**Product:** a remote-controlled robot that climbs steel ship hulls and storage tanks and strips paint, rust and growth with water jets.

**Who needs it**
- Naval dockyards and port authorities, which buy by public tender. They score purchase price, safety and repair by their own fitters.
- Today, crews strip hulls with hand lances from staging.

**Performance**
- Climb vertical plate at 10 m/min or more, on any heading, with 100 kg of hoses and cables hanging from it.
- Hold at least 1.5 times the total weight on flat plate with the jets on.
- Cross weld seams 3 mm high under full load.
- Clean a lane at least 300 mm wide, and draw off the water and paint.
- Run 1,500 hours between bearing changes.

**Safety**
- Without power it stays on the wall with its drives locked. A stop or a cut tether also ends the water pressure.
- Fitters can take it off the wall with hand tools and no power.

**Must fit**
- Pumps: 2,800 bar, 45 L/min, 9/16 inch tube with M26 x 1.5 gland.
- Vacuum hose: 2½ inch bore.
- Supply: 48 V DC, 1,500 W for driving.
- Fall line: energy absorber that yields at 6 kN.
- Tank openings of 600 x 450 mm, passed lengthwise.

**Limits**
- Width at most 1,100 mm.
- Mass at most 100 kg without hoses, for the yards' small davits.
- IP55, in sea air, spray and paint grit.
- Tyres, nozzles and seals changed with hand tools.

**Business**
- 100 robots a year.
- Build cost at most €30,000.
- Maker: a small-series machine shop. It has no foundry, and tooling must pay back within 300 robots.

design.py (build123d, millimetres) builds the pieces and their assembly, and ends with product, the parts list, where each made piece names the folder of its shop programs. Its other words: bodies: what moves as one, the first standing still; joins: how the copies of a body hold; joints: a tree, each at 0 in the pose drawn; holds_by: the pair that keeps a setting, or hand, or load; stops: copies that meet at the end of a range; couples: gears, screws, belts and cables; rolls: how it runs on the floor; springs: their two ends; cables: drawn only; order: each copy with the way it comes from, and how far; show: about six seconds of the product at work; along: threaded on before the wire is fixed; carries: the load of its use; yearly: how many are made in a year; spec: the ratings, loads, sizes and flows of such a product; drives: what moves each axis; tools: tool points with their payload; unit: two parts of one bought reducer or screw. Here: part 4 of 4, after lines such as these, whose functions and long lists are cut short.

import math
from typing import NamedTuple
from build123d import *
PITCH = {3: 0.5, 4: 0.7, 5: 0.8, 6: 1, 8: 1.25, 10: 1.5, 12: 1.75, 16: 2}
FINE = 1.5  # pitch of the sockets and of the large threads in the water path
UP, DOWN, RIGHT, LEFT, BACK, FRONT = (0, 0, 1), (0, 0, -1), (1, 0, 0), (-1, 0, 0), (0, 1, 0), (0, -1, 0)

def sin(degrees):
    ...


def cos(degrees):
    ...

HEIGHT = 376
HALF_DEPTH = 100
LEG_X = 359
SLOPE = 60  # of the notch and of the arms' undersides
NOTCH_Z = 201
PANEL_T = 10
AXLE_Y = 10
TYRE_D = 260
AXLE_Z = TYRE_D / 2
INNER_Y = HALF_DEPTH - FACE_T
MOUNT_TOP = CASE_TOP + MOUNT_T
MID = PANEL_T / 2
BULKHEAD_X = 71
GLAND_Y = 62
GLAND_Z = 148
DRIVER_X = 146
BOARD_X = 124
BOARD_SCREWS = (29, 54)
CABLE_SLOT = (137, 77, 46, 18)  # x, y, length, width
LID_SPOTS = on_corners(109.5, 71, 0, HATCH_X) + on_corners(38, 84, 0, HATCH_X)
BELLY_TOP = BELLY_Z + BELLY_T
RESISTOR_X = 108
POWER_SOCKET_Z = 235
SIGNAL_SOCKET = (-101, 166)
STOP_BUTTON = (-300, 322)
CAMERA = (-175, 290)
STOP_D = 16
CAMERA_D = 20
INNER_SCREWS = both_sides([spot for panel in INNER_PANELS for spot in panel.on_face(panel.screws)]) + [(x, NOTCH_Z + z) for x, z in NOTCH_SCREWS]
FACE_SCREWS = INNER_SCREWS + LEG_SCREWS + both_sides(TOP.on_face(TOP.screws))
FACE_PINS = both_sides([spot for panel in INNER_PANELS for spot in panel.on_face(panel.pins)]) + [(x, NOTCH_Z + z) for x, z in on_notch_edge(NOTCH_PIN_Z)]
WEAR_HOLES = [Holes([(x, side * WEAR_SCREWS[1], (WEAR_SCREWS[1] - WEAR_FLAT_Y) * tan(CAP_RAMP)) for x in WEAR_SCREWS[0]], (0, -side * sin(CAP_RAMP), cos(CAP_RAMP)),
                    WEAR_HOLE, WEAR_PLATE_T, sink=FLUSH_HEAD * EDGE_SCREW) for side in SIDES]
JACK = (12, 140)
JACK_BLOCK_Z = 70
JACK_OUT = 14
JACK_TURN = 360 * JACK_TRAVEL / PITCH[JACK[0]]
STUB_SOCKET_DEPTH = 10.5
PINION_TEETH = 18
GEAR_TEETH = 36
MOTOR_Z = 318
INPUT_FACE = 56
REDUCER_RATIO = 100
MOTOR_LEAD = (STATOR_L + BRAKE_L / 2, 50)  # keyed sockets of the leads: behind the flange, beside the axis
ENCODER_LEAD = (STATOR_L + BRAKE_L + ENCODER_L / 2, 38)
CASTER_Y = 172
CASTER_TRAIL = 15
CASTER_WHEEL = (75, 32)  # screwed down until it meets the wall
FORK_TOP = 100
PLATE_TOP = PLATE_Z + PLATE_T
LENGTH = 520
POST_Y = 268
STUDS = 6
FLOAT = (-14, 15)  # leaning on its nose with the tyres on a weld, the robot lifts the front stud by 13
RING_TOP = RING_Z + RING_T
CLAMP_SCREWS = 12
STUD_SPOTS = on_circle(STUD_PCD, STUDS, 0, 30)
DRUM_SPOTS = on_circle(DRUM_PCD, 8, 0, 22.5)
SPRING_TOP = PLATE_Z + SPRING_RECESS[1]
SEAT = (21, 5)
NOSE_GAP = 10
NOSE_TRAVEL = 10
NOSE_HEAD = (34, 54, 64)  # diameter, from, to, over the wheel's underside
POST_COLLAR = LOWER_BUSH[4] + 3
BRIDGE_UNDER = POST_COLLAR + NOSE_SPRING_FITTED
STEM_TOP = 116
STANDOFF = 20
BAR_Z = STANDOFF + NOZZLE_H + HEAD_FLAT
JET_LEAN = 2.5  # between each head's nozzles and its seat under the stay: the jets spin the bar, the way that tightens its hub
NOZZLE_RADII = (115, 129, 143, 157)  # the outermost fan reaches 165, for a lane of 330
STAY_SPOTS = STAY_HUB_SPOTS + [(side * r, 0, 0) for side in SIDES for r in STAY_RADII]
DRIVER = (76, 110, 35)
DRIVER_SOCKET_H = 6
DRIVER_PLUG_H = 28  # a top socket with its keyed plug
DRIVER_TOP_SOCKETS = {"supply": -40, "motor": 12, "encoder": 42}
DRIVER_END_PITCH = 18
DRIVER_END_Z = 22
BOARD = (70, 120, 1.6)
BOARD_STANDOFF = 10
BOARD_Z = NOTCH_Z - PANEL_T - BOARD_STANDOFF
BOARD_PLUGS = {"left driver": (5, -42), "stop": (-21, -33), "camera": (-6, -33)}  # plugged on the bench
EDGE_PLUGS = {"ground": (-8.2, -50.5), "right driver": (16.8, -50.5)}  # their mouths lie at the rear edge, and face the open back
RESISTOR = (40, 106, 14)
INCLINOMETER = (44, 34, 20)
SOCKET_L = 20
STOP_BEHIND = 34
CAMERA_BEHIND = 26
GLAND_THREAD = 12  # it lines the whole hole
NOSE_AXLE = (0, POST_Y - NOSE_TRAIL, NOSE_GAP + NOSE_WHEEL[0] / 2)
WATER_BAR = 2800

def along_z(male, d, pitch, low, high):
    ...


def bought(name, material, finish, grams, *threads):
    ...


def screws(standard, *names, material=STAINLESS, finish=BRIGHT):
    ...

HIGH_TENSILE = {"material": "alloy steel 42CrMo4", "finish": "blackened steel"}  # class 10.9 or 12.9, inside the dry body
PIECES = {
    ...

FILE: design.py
    "Stop button": bought("emergency stop button 16 mm, 30 mm head, twist release, 2 NC, IP65, with plug socket", "PA6", "red plastic", 16, along_z(True, STOP_D, 1, -10, 0)),
    "Stop button nut": bought("hex lock nut M16x1, 19 across flats", "brass", "nickel", 2, along_z(False, STOP_D, 1, 0, 2.5)),
    "Camera": bought("flush-mount video camera M20, 24 V 2 W, IP68, with plug socket", "aluminium", "black paint", 60, along_z(True, CAMERA_D, FINE, -10, 0)),
    "Camera nut": bought("hex lock nut M20x1.5, 24 across flats", "brass", "nickel", 4, along_z(False, CAMERA_D, FINE, 0, 3)),
    "Standoff": bought("male-female hexagon standoff M3 x 10 + 6, 5.5 across flats, brass", "brass", "brass", 2.23,
                       along_z(True, 3, 0.5, -0.75, -6), along_z(False, 3, 0.5, BOARD_STANDOFF, BOARD_STANDOFF - 6)),
    "Cable gland": bought("cable gland M12 x 1.5, long thread, for cable 3 to 6.5, IP68", "PA6", "black plastic", 5, along_z(True, 12, FINE, -GLAND_THREAD, 0)),
    # Screws are A4-80. They go in with medium thread locker, which also seals the holes that are tapped through; the water path's threads get anti-seize.
    **screws("ISO2338 6x12", "Face dowel", "Plate dowel", "Flange dowel"), **screws("ISO2338 4x10", "Panel pin"), **screws("ISO4035 M16", "Caster nut"),
    **screws("ISO10642 M3x8", "Lid screw", "Wear screw"), **screws("ISO10642 M3x16", "Face screw", "Roof screw", "Leg cap screw", "Sump screw"), **screws("ISO10642 M3x20", "Wall screw", "Top screw"),
    **screws("ISO10642 M4x16", "Belly screw"), **screws("ISO10642 M4x20", "Flank screw"), **screws("ISO10642 M5x16", "Hanger screw", "Elbow screw"),
    **screws("ISO10642 M5x20", "Stud screw"), **screws("ISO10642 M6x16", "End screw", "Anchor screw"), **screws("ISO10642 M6x20", "Handle screw"), **screws("ISO10642 M6x30", "Bridge screw"),
    **screws("ISO10642 M8x25", "Jack block screw"), **screws("ISO4017 M12x140", "Jack screw"),  # a polyamide patch on its thread keeps it where it is parked
    **screws("ISO4762 M3x6", "Board screw"), **screws("ISO4762 M3x10", "Sensor screw"), **screws("ISO4762 M4x8", "Resistor screw"),
    **screws("ISO4762 M4x12", "Driver screw"), **screws("ISO4762 M4x16", "Skirt screw", "Drum screw"), **screws("ISO4762 M5x10", "Stay screw"),
    **screws("ISO4762 M5x25", "Caster screw", finish="blackened steel"), **screws("ISO4762 M5x25", "Shroud screw"), **screws("ISO4762 M5x40", "Magnet screw"),
    **screws("ISO4762 M6x16", "Swivel screw", "Inlet screw"), **screws("ISO4762 M6x20", "Carrier screw"), **screws("ISO4762 M6x25", "Swivel mounting screw"),
    **screws("ISO4762 M6x35", "Yoke screw"), **screws("ISO4762 M8x25", "Plate screw"), **screws("ISO4762 M12x60", "Stub screw"),
    **screws("ISO10642 M6x20", "Reducer screw", **HIGH_TENSILE), **screws("ISO4762 M6x16", "Clamp screw", **HIGH_TENSILE),
    **screws("ISO4762 M6x20", "Motor screw", "Flange screw", **HIGH_TENSILE),
}
HANDS = ((1, "left", -1), (2, "right", 1))


def nth(name, k, each=1):
    """The k-th set of so many copies."""
    return [f"{name}-{n}" for n in range((k - 1) * each + 1, k * each + 1)]


def of_side(k, *names, each=1):
    return [copy for name in names for copy in nth(name, k, each)]


def put(copies, way=UP, travel=60):
    return {"put": [copies] if isinstance(copies, str) else copies, "from": list(way), "travel": travel}


def group(name, first, *then):
    return {"group": name, "steps": [{"put": [first] if isinstance(first, str) else first}, *then]}


def magnets_of(k):
    """One pack's blocks, each with its screws, in the order that they go on."""
    poles = [(f"Magnet-{n}", n) for n in (2 * k - 1, 2 * k)] + [(f"Middle magnet-{k}", 4 + k)]
    return [(block, nth("Magnet screw", n, 2)) for block, n in poles + [(f"Cross magnet-{n}", 6 + n) for n in (2 * k - 1, 2 * k)]]


def drive_steps(k, hand, side):
    out, inward, ends = (side, 0, 0), (-side, 0, 0), ((2 * k - 1, (side, 0, 0)), (2 * k, (-side, 0, 0)))
    key_way = (side * cos(180 / PINION_TEETH), side * sin(180 / PINION_TEETH), 0)
    return [
        group(f"{hand} axle", f"Axle-{k}", put(f"Gear key-{k}", DOWN, 20)),
        *[group(f"carrier {n}", f"Bearing carrier-{n}", *[put(f"{part}-{n}", -Vector(way)) for part in ("Axle seal", "Axle shim", "Carrier ring")]) for n, way in ends],
        # Each tyre is vulcanised onto its wheel in the mould
        *[group(f"wheel {n}", f"Wheel-{n}", {"put": [f"Tyre-{n}"], "in_place": "poured"}, put(f"Locking sleeve-{n}", way)) for n, way in ends],
        group(f"{hand} inner wheel", f"@wheel {2 * k}", put(f"Stub axle-{k}", inward, 70)),
        group(f"{hand} wheel well", f"Wheel roof-{k}", put(f"Leg wall-{k}", out), put(nth("Roof screw", k, 2), out)),
        group(f"{hand} side", f"Side panel-{k}", put(f"Handle-{k}", out), put(nth("Handle screw", k, 2), inward)),
        group(f"{hand} mount", f"Reducer plate-{k}", put(f"Flange dowel-{k}", UP, 20), put(f"@{hand} wheel well"), put(f"@{hand} side"), put(nth("Wall screw", k, 4), DOWN)),
        group(f"{hand} flange", f"Reducer flange-{k}", put(f"Pinion bearing-{k}")),
        group(f"{hand} gear motor", of_side(k, "Reducer case", "Reducer output", "Reducer input"),
              put(f"Pinion shim-{k}", DOWN), put(f"Pinion key-{k}", key_way, 50), put(f"@{hand} flange", DOWN), put(nth("Reducer screw", k, 4), DOWN),
              put(f"Bevel pinion-{k}", DOWN), put(f"End washer-{k}", DOWN), put(f"End screw-{k}", DOWN),
              put(of_side(k, "Motor stator", "Motor rotor", "Motor brake", "Motor encoder"), inward, 100), put(nth("Motor screw", k, 4), inward, 140),
              put(f"Clamp screw-{k}", UP)),
        group(f"{hand} drive", f"Gear case-{k}",
              put(nth("Face dowel", k, 2), FRONT, 20), put(nth("Face dowel", k + 2, 2), BACK, 20), put(nth("Plate dowel", k, 2), UP, 20),
              put(f"Bevel gear-{k}", UP, 140), put(f"@{hand} axle", inward, 180),
              *[step for n, way in ends for step in (put(of_side(n, "Axle bearing outer", "Axle bearing inner"), way, 90), put(f"@carrier {n}", way, 90),
                                                     put(nth("Carrier screw", n, 6), way))],
              put(f"@{hand} mount", UP), put(nth("Plate screw", k, 4), UP, 170), put(f"Sump plate-{k}", DOWN), put(nth("Sump screw", k, 2), DOWN),
              put(nth("Case plug", k, 2), BACK, 20), *[put(copy, out, 70) for copy in (f"@wheel {2 * k - 1}", f"End washer-{k + 2}", f"End screw-{k + 2}")]),
        # A screw press lets each block down two M5 guide rods in the yoke, and holds it while its screws take their place.
        group(f"{hand} magnet pack", f"Yoke-{k}", *[put(copies, DOWN) for step in magnets_of(k) for copies in step]),
        group(f"{hand} cap", f"Wear plate-{k}", {"put": [f"Magnet bed-{k}"], "in_place": "poured"}, put(f"Leg cap-{k}"),
              *[put(nth("Wear screw", 2 * k - 1 + n, len(row.at)), -Vector(row.along), 20) for n, row in enumerate(WEAR_HOLES)]),
        group(f"{hand} caster", of_side(k, "Caster stem", "Caster fork", "Caster wheel"), put(f"Caster nut-{k}")),
        group(f"{hand} jet arm", f"Rotor arm-{k}", put(f"Jet gland-{k}", inward, 100)),
        group(f"{hand} jet head", f"Nozzle head-{k}", put(nth("Nozzle", k, len(NOZZLE_RADII)), (0, -side * sin(JET_LEAN), -cos(JET_LEAN)), 20)),
    ]


FRONT_SCREWS, BACK_SCREWS = (nth("Face screw", k, len(FACE_SCREWS)) for k in (1, 2))
INNER = len(INNER_SCREWS)
ORDER = [
    *[step for hand in HANDS for step in drive_steps(*hand)],
    group("left shelf", "Shelf-1", put("Servo driver-1"), put(nth("Driver screw", 1, 4)), put(nth("Standoff", 1, 4), DOWN), put("Control board-1", DOWN),
          put(nth("Board screw", 1, 4), DOWN)),
    group("right shelf", "Shelf-2", put("Servo driver-2"), put(nth("Driver screw", 2, 4)), put("Inclinometer-1", DOWN), put(nth("Sensor screw", 1, 2), DOWN)),
    group("belly", "Belly plate-1", put(nth("Braking resistor", 1, 2)), put(nth("Resistor screw", 1, 4)), put(nth("Bulkhead", 1, 2)), put(nth("Belly screw", 1, 4), DOWN),
          put(nth("Anchor block", 1, 4)), put(nth("Anchor screw", 1, 4), DOWN), put("Cable gland-1", RIGHT, 20), put("Cable gland-2", LEFT, 20)),
    group("back", "Back plate-1", put(["Stop button-1", "Camera-1"], BACK), put(["Stop button nut-1", "Camera nut-1"], FRONT), put(nth("Breather", 1, 2), BACK),
          put(nth("Jack block", 1, 2), BACK), put(nth("Jack block screw", 1, 4), FRONT), put(nth("Jack screw", 1, 2), UP, 90)),
    group("swivel shaft", "Swivel shaft-1", put("Brake magnet-1"), put(of_side(2, "Swivel bearing outer", "Swivel bearing inner")),
          put(of_side(1, "Thrust bearing housing washer", "Thrust bearing balls", "Thrust bearing shaft washer"), DOWN, 100)),
    group("inlet", "Swivel cap-1", put("Pressure seal-1", DOWN)),
    group("swivel foot", "Swivel foot-1", put("Register ring-1")),
    group("swivel", "Swivel body-1", put("Stem seal-1", DOWN, 90), put("Wave washer-1", DOWN, 80), put("@swivel shaft", DOWN, 120), put("@swivel foot", DOWN, 80),
          put(nth("Swivel screw", 1, 4)), put(of_side(1, "Swivel bearing outer", "Swivel bearing inner"), DOWN, 70), put("Swivel seal-1", DOWN), put("Swivel circlip-1", DOWN),
          put("Backup disc-1"), put(["Seal pin-1", "Seal bush-1"]), put("@inlet"), put(nth("Inlet screw", 1, 6)), put(nth("Swivel plug", 1, 2), BACK)),
    group("jet bar", "Rotor hub-1", *[put(f"@{hand} jet {part}", (side, 0, 0)) for _, hand, side in HANDS for part in ("arm", "head")],
          put("Jet stay-1"), put(nth("Stay screw", 1, len(STAY_SPOTS)))),
    group("drum", "Drum-1", put(nth("Drum flange", 1, 2))),
    group("elbow", "Elbow foot-1", put("Elbow neck-1"), put("Elbow ball-1")),
    group("bridge", "Nose bridge-1", put("Upper bush-1", DOWN, 70)),
    *[group(f"stud {n}", f"Spring seat-{n}", put(f"Stud-{n}", DOWN)) for n in range(1, STUDS + 1)],
    group("skirt", "Floating ring-1", {"put": ["Guide strip-1"], "in_place": "wound"}, put("Wiper-1", DOWN), put("Skirt-1", DOWN),
          put(nth("Skirt spacer", 1, CLAMP_SCREWS), DOWN), put("Clamp ring-1", DOWN), put(nth("Skirt screw", 1, CLAMP_SCREWS), DOWN),
          *[put(f"@stud {n}") for n in range(1, STUDS + 1)], put(nth("Float spring", 1, STUDS))),
    # The jet bar is torqued while a spanner still reaches the shaft's flats; the drum then goes on over it.
    group("shroud", "Shroud plate-1", put("Lower bush-1"), put("@swivel", UP, 70), put(nth("Swivel mounting screw", 1, 4)), put("@jet bar", DOWN, 80),
          put("@drum", DOWN, 90), put(nth("Drum screw", 1, len(DRUM_SPOTS)), DOWN, 80), put("@skirt", DOWN, 90), put(nth("Stud screw", 1, STUDS)),
          put("Elbow seal-1"), put("@elbow"), put(nth("Elbow screw", 1, 4)), put("Relief valve-1"),
          put("Nose post-1"), put("Nose spring-1", UP, 80), put("@bridge", UP, 80), put(nth("Bridge screw", 1, 2), DOWN),
          put(of_side(1, "Nose stem", "Nose fork", "Nose wheel"), DOWN), put(nth("Hanger bracket", 1, 2)), put(nth("Hanger screw", 1, 4)), put(nth("Shroud spacer", 1, 4))),
    # The body is built on the front plate, whose pins and dowels locate every panel until it is screwed.
    # The left shelf comes with the leads of its driver, the stop button and the camera plugged into the board and led up through its slot.
    # Before the back plate goes on, the signal socket's lead and the right driver's are plugged into the board's rear edge, and the inclinometer's into its driver.
    # Supplies, motors, encoders, stop button and camera are plugged last, through the hatches.
    {"put": ["Front plate-1"]},
    put(nth("Panel pin", 1, len(FACE_PINS)), BACK, 20), put(nth("Power socket", 1, 2) + ["Signal socket-1"], BACK),
    put(nth("Flank panel", 1, 2), BACK, 200), put("@belly", BACK, 200), *[put(nth("Flank screw", k, 2), (side * sin(SLOPE), 0, -cos(SLOPE)), 30) for k, _, side in HANDS],
    *[put(copies, BACK, 200) for copies in ("Notch panel-1", nth("Sealing cord", 1, 2), "@left shelf", "@right shelf")], put(FRONT_SCREWS[:INNER], FRONT, 30),
    *[put(f"@{hand} drive", BACK, 260) for _, hand, _ in HANDS], put(nth("Top panel", 1, 2), (0, sin(45), cos(45))), put(nth("Top screw", 1, 4)), put(FRONT_SCREWS[INNER:], FRONT, 30),
    put("@back", BACK, 100), put(BACK_SCREWS, BACK, 30),
    *[put(f"@{hand} gear motor", UP, 230) for _, hand, _ in HANDS], put(nth("Flange screw", 1, 8), UP, 190),
    put(nth("Lid seal", 1, 2)), put(nth("Lid", 1, 2)), put(nth("Lid screw", 1, 2 * len(LID_SPOTS))),
    put("@shroud", DOWN, 260), put(nth("Shroud screw", 1, 4), DOWN, 130), put(nth("Tether eye", 1, 2), FRONT, 50),
    put(nth("Hanger bracket", 2, 2), BACK), put(nth("Hanger screw", 2, 4)), put(nth("Tether eye", 2, 2), BACK, 50),
    put(nth("Cap ring", 1, 2), DOWN), put(nth("Magnet shim", 1, 2), DOWN), *[put(f"@{hand} magnet pack", DOWN) for _, hand, _ in HANDS], put(nth("Yoke screw", 1, 8), DOWN),
    *[put(f"@{hand} cap", DOWN, 80) for _, hand, _ in HANDS], put(nth("Leg cap screw", 1, 4), FRONT, 30), put(nth("Leg cap screw", 2, 4), BACK, 30),
    put(nth("Caster bracket", 1, 2), FRONT), put(nth("Caster screw", 1, 8), FRONT, 30), *[put(f"@{hand} caster", DOWN) for _, hand, _ in HANDS],
    *[step for k, hand, side in HANDS for step in (
        {"put": [f"@{hand} inner wheel"], "path": [[-side * STUB_SOCKET_DEPTH, 0, 0], [0, 0, -TYRE_D - 10]]},
        {"put": [f"Stub screw-{k}"], "path": [[-side * 80, 0, 0], [0, -TYRE_D, 0]]})],
]


def seams(k):
    """The walls of one dry half of the body, each against the next and against both face plates."""
    walls = of_side(k, "Top panel", "Side panel", "Reducer plate", "Leg wall", "Wheel roof", "Flank panel") + ["Belly plate-1", f"Bulkhead-{k}"]
    faces = ("Front plate-1", "Back plate-1")
    pairs = [("Notch panel-1", walls[0]), *zip(walls, walls[1:]), (f"Gear case-{k}", f"Reducer plate-{k}"), (f"Gear case-{k}", f"Sump plate-{k}"),
             (f"Reducer flange-{k}", f"Reducer plate-{k}"), *zip(nth("Anchor block", k, 2), faces[::2 * k - 3])]
    return pairs + [(wall, face) for wall in ["Notch panel-1", *walls] for face in faces]


def cable(d, finish, *points):
    return {"d": d, "finish": finish, "through": [["frame", list(p), list(way)] for p, way in points]}


def on_board(plug):
    x, y = BOARD_PLUGS[plug]
    return x - BOARD_X, -y, BOARD_Z - BOARD[2]


def on_board_edge(plug):
    return EDGE_PLUGS[plug][0] - BOARD_X, BOARD[1] / 2, BOARD_Z - BOARD[2] - 3


def on_driver(side, socket):
    return side * DRIVER_X, DRIVER_TOP_SOCKETS[socket], NOTCH_Z + DRIVER[2] + DRIVER_PLUG_H


def driver_end(side, end, k):
    return side * (DRIVER_X + (k - 1) * DRIVER_END_PITCH), end * (DRIVER[1] + DRIVER_SOCKET_H) / 2, NOTCH_Z + DRIVER_END_Z


def on_motor(side, lead):
    return side * (LEG_X - INPUT_FACE - lead[0]), AXLE_Y - lead[1], MOTOR_Z


def in_slot(x, end):
    return x, end * CABLE_SLOT[1], NOTCH_Z - MID


def drive_cables(side):
    inward = (-side, 0, 0)
    return [
        cable(8, "black rubber", ((side * LEG_X, SOCKET_L - INNER_Y, POWER_SOCKET_Z), BACK), ((side * LEG_X, -46, 262), UP), ((side * (LEG_X - 34), -46, 296), inward),
              ((side * 178, -42, 296), inward), (on_driver(side, "supply"), DOWN)),
        cable(7, "orange plastic", (on_motor(side, MOTOR_LEAD), FRONT), ((side * 195, -64, 320), inward), ((side * 171, -41, 321), BACK),
              ((side * 160, -15, 308), (-0.4 * side, 0.8, -0.6)), (on_driver(side, "motor"), DOWN)),
        cable(5, "green plastic", (on_motor(side, ENCODER_LEAD), FRONT), ((side * 193, -54, 298), DOWN), ((side * 190, -25, 276), BACK),
              ((side * 182, 20, 278), (-0.4 * side, 1, 0.2)), ((side * 164, 40, 284), (-side, 0.3, 0)), (on_driver(side, "encoder"), DOWN)),
        cable(4, "white plastic", (driver_end(side, -1, 0), FRONT), (in_slot(side * 128, -1), DOWN), ((side * 124, -70, 165), (0, 0.3, -1)), ((side * 120, -65, 135), DOWN),
              ((side * (RESISTOR_X + 12), -RESISTOR[1] / 2, BELLY_TOP + 8), BACK)),
    ]


# Supply rails
#   48 V, 20 A (40 A peak) a side: ground box (fuses, main contactor) > power socket > 2 x 4 mm2 and earth > servo driver.
#   48 V, 1 A: an isolated, fused supply of its own in the ground box > signal socket > J3 and fuse F1 on the control board.
#     The board's ground is that pair's return only. The drivers' control sides are isolated, so no motor current finds a way across it.
#   24 V, 1.5 A: converter U1 > both drivers' logic, inclinometer, camera and stop loops.   5 V, 0.1 A: U2 > controller and RS-485.
#   24 V safe, 1 A: first contacts of the force-guided stop relays K1 and K2, in series and both read back > both drivers' torque-off inputs and brake outputs.
# Loads and inputs
#   Motor and its brake: own driver, orange lead.   Encoder: own driver, green lead.   Braking resistor: own driver's chopper, white cable.
#   Drivers: J1 (left) and J2 (right, through both glands), grey cables with RS-485.   Inclinometer: RS-485 port of the right driver.
#   Stop button: J4. Each of its two contacts lies in series with one of the ground box's stop on J3: one in the plus of K1's coil, one in the minus of K2's.
#   Water: the second contacts of K1 and K2 leave by J3 to the ground box's safety relay, which holds the pump's dump valve shut.
#     So either stop, a cut tether or a dead board removes torque, sets both brakes and dumps the water.
#     So does the loss of the wall: the controller drops K1 when the inclinometer swings, and the ground box opens its stop when the shroud loses its vacuum.
# Camera: J5.
#   No lead does harm in a wrong socket: J1 and J2 have one pin-out, J3 and J4 pin counts of their own, and J5 is of a smaller series (JST PH; the others are XH).
CABLES = [
    *drive_cables(-1), *drive_cables(1),
    cable(5, "grey plastic", (on_board("left driver"), DOWN), ((-120, 60, 160), BACK), ((-122, CABLE_SLOT[1], 178), UP), (in_slot(-123, 1), UP), (driver_end(-1, 1, 0), FRONT)),
    cable(5, "grey plastic", (on_board_edge("right driver"), BACK), ((-114, 85, 163), (-0.3, 0, -1)), ((-109, 68, 148), (0.7, -0.7, 0)), ((-BULKHEAD_X - PANEL_T - 10, GLAND_Y, GLAND_Z), RIGHT),
          ((BULKHEAD_X + PANEL_T + 10, GLAND_Y, GLAND_Z), RIGHT), ((128, 80, 180), UP), ((128, 80, NOTCH_Z), UP), (driver_end(1, 1, 0), FRONT)),
    cable(4.5, "grey plastic", ((SIGNAL_SOCKET[0], SOCKET_L - INNER_Y, SIGNAL_SOCKET[1]), BACK), ((-115, -10, 143), BACK), ((-129, 45, 146), BACK), ((-131, 68, 148), BACK),
          ((-131, 85, 162), UP), (on_board_edge("ground"), FRONT)),
    cable(3, "blue plastic", ((BOARD_X + 10, BOARD_SCREWS[1], NOTCH_Z - PANEL_T - INCLINOMETER[2]), DOWN), ((140, 67, 158), BACK), ((146, 80, 172), UP),
          ((146, 80, NOTCH_Z), UP), (driver_end(1, 1, 1), FRONT)),
    cable(3, "yellow plastic", ((STOP_BUTTON[0], HALF_DEPTH - STOP_BEHIND, STOP_BUTTON[1]), FRONT), ((-286, 55, 316), RIGHT), ((-230, 60, 296), (1, 0, -0.5)),
          ((-155, 81, 220), DOWN), ((-155, 81, 180), DOWN), ((-148, 57, 152), FRONT), (on_board("stop"), UP)),
    cable(3, "black plastic", ((CAMERA[0], HALF_DEPTH - CAMERA_BEHIND, CAMERA[1]), FRONT), ((-168, 60, 276), (0.5, 0, -1)), ((-138, 81, 220), DOWN), ((-138, 81, 176), DOWN),
          ((-136, 57, 150), FRONT), (on_board("camera"), UP)),
]

product = {
    "name": "Magnetic hull-cleaning climbing robot",
    "yearly": 100,
    "pieces": PIECES,

    "bodies": {
        "frame": [],
        **{f"{hand} axle": of_side(k, "Axle", "Stub axle", "Stub screw", "Bevel gear", "Gear key") + of_side(k, "Wheel", "Tyre", "Locking sleeve", "Axle bearing inner", each=2)
           + of_side(k + 2, "End washer", "End screw") for k, hand, _ in HANDS},
        **{f"{hand} pinion": of_side(k, "Bevel pinion", "Pinion key", "Pinion shim", "End washer", "End screw", "Reducer output") for k, hand, _ in HANDS},
        **{f"{hand} motor rotor": of_side(k, "Motor rotor", "Reducer input", "Clamp screw") for k, hand, _ in HANDS},
        **{f"{hand} caster fork": [f"Caster fork-{k}"] for k, hand, _ in HANDS},
        **{f"{hand} caster wheel": [f"Caster wheel-{k}"] for k, hand, _ in HANDS},
        **{f"{hand} jack screw": [f"Jack screw-{k}"] for k, hand, _ in HANDS},
        "nose post": of_side(1, "Nose post", "Nose stem"), "nose fork": ["Nose fork-1"], "nose wheel": ["Nose wheel-1"],
        "jet rotor": of_side(1, "Swivel shaft", "Seal pin", "Brake magnet", "Thrust bearing shaft washer", "Thrust bearing balls", "Rotor hub", "Jet stay")
        + nth("Nozzle", 1, 2 * len(NOZZLE_RADII)) + of_side(1, "Swivel bearing inner", "Rotor arm", "Jet gland", "Nozzle head", each=2) + nth("Stay screw", 1, len(STAY_SPOTS)),
        "skirt": of_side(1, "Floating ring", "Guide strip", "Wiper", "Skirt", "Clamp ring") + of_side(1, "Skirt screw", "Skirt spacer", each=CLAMP_SCREWS)
        + nth("Spring seat", 1, STUDS),
    },
    "joins": [
        *[join for n in range(1, 5) for join in (
            [f"Axle bearing inner-{n}", f"Axle-{(n + 1) // 2}", "press"], [f"Axle seal-{n}", f"Bearing carrier-{n}", "press"], [f"Tyre-{n}", f"Wheel-{n}", "overmould"],
            [f"Locking sleeve-{n}", f"Wheel-{n}", "clamp"], [f"Locking sleeve-{n}", f"{'Axle' if n % 2 else 'Stub axle'}-{(n + 1) // 2}", "clamp"])],
        *[[dowel, f"Gear case-{k}", "press"] for k in (1, 2) for dowel in nth("Face dowel", k, 2) + nth("Face dowel", k + 2, 2) + nth("Plate dowel", k, 2)],
        *[[pin, "Front plate-1", "press"] for pin in nth("Panel pin", 1, len(FACE_PINS))],
        *[join for k in (1, 2) for join in (
            [f"Motor rotor-{k}", f"Reducer input-{k}", "clamp"], [f"Pinion bearing-{k}", f"Reducer flange-{k}", "press"], [f"Flange dowel-{k}", f"Reducer plate-{k}", "press"],
            [f"Magnet bed-{k}", f"Wear plate-{k}", "glue"], [f"Magnet bed-{k}", f"Leg cap-{k}", "glue"],
            [f"Bevel pinion-{k}", f"Reducer output-{k}", "glue"])],  # retaining compound: it bears 300 N m, and keeps the key from hammering
        *[[block, f"Yoke-{k}", "glue"] for k in (1, 2) for block, _ in magnets_of(k)],
        *[[ring, "Swivel shaft-1", "press"] for ring in nth("Swivel bearing inner", 1, 2) + ["Thrust bearing shaft washer-1"]],
        ["Seal pin-1", "Swivel shaft-1", "glue"], ["Brake magnet-1", "Swivel shaft-1", "glue"], ["Swivel bearing outer-1", "Swivel foot-1", "press"], ["Swivel seal-1", "Swivel foot-1", "press"],
        ["Stem seal-1", "Swivel body-1", "press"], ["Swivel circlip-1", "Swivel foot-1", "snap"],
        ["Lower bush-1", "Shroud plate-1", "press"], ["Upper bush-1", "Nose bridge-1", "press"],
        # These seams have a film of non-setting liquid gasket, which seals but holds nothing and lets each plate come off
        *[[*pair, "glue"] for pair in dict.fromkeys(seams(1) + seams(2))],
        *[[half, "Drum-1", "weld"] for half in nth("Drum flange", 1, 2)], ["Elbow neck-1", "Elbow foot-1", "weld"], ["Elbow neck-1", "Elbow ball-1", "weld"],  # TIG
    ],
    "joints": [
        *[joint for _, hand, side in HANDS for joint in (
            {"name": f"{hand} drive", "type": "hinge", "on": "frame", "moves": f"{hand} axle", "at": [side * LEG_X, AXLE_Y, AXLE_Z], "axis": RIGHT},
            {"name": f"{hand} pinion", "type": "hinge", "on": "frame", "moves": f"{hand} pinion", "at": [side * LEG_X, AXLE_Y, MOUNT_TOP], "axis": UP},
            {"name": f"{hand} motor", "type": "hinge", "on": "frame", "moves": f"{hand} motor rotor", "at": [side * (LEG_X - INPUT_FACE), AXLE_Y, MOTOR_Z], "axis": RIGHT},
            {"name": f"{hand} caster swivel", "type": "hinge", "on": "frame", "moves": f"{hand} caster fork", "at": [side * LEG_X, -CASTER_Y, FORK_TOP], "axis": UP},
            {"name": f"{hand} caster wheel", "type": "hinge", "on": f"{hand} caster fork", "moves": f"{hand} caster wheel",
             "at": [side * LEG_X, CASTER_TRAIL - CASTER_Y, CASTER_WHEEL[0] / 2], "axis": RIGHT},
            {"name": f"{hand} jack", "type": "screw", "on": "frame", "moves": f"{hand} jack screw", "at": [side * LEG_X, HALF_DEPTH + JACK_OUT, JACK_BLOCK_Z],
             "axis": DOWN, "pitch": PITCH[JACK[0]], "range": [0, JACK_TURN]})],
        {"name": "nose post", "type": "slide", "on": "frame", "moves": "nose post", "at": [0, POST_Y, PLATE_TOP], "axis": UP, "range": [0, NOSE_TRAVEL]},
        {"name": "nose swivel", "type": "hinge", "on": "nose post", "moves": "nose fork", "at": [0, POST_Y, NOSE_GAP + NOSE_HEAD[2]], "axis": UP},
        {"name": "nose wheel", "type": "hinge", "on": "nose fork", "moves": "nose wheel", "at": NOSE_AXLE, "axis": RIGHT},
        {"name": "jet rotor", "type": "hinge", "on": "frame", "moves": "jet rotor", "at": [0, 0, PLATE_TOP], "axis": UP, "holds_by": "load"},
        {"name": "skirt float", "type": "slide", "on": "frame", "moves": "skirt", "at": [0, 0, RING_TOP], "axis": UP, "range": FLOAT},  # it also tilts 3 degrees
    ],
    "stops": [{"joint": "skirt float", "at": FLOAT[0], "between": ["Spring seat-1", "Stud-1"]},
              {"joint": "skirt float", "at": FLOAT[1], "between": ["Floating ring-1", "Stud-1"]},
              {"joint": "nose post", "at": 0, "between": ["Nose post-1", "Lower bush-1"]},
              {"joint": "nose post", "at": NOSE_TRAVEL, "between": ["Nose post-1", "Upper bush-1"]},
              *[{"joint": f"{hand} jack", "at": JACK_TURN, "between": [f"Jack screw-{k}", f"Jack block-{k}"]} for k, hand, _ in HANDS]],
    "springs": [{"copy": f"Float spring-{k + 1}", "from": ["skirt", [x, y, RING_TOP + SEAT[1]]], "to": ["frame", [x, y, SPRING_TOP]]} for k, (x, y, _) in enumerate(STUD_SPOTS)]
    + [{"copy": "Nose spring-1", "from": ["nose post", [0, POST_Y, PLATE_TOP + POST_COLLAR]], "to": ["frame", [0, POST_Y, PLATE_TOP + BRIDGE_UNDER]]}],
    "couples": [couple for k, hand, side in HANDS for couple in (
        {"follows": f"{hand} pinion", "drive": f"{hand} drive", "ratio": -side * GEAR_TEETH / PINION_TEETH, "between": [f"Bevel pinion-{k}", f"Bevel gear-{k}"]},
        {"follows": f"{hand} motor", "drive": f"{hand} pinion", "ratio": REDUCER_RATIO, "between": [f"Reducer input-{k}", f"Reducer output-{k}"], "unit": True})],
    # 200:1 in all; the drivers limit the current to what the reducer bears. 81 degrees a second is 11 m/min.
    "drives": [{"joint": f"{hand} drive", "by": [f"Motor stator-{k}", f"Motor rotor-{k}"], "rated": 200, "peak": 330, "speed": 81, "brake": True} for k, hand, _ in HANDS],
    "tools": [{"on": "Shroud plate-1", "at": [0, 0, STANDOFF], "payload_kg": 100}],
    "rolls": {"along": FRONT, "wheels": [[f"{hand} {joint}", copy] for k, hand, _ in HANDS for joint, copy in (("drive", f"Tyre-{2 * k - 1}"), ("caster wheel", f"Caster wheel-{k}"))]},
    "cables": CABLES,
    "order": ORDER,
    "show": [
        {"move": {"roll": 400, "jet rotor": 1800}, "seconds": 2.5, "steady": True},
        {"move": {"roll": 500, "jet rotor": 2340, "skirt float": 14, "nose post": 6}, "seconds": 0.75, "steady": True},
        {"move": {"roll": 600, "jet rotor": 2880, "skirt float": 0, "nose post": 0}, "seconds": 0.75, "steady": True},
        {"move": {"roll": 520, "jet rotor": 3420, "left caster swivel": 180, "right caster swivel": -180, "nose swivel": 180}, "seconds": 0.75, "steady": True},
        {"move": {"roll": 200, "jet rotor": 4860}, "seconds": 2, "steady": True},
    ],
    "carries": [{"on": nth("Tether eye", 1, 2), "newtons": 980}],
    "spec": {"size": [955, LENGTH, HEIGHT], "grams": 90000, "volts": 48, "watts": 1500, "ip": 55,
             "flows": [{"of": "water", "bar": WATER_BAR, "in": [0, 0, PLATE_TOP + STEM_TOP + 3], "out": [NOZZLE_RADII[-1], 0, BAR_Z], "bore": 3}],
             "loads": [*[{"on": "Tether eye-1", "newtons": 6000, "way": way} for way in (FRONT, LEFT)], {"on": "Handle-1", "newtons": 450, "way": UP}, {"on": "Nose post-1", "newtons": 1830, "way": UP},
                       {"on": "Yoke-1", "newtons": 5400, "way": DOWN}, {"on": "Jack block-1", "newtons": 3300, "way": UP}, {"joint": "left drive", "newton_metres": 200},
                       *[{"in": copy, "bar": WATER_BAR} for copy in of_side(1, "Swivel cap", "Swivel shaft", "Rotor hub", "Rotor arm", "Nozzle head")]]},
}
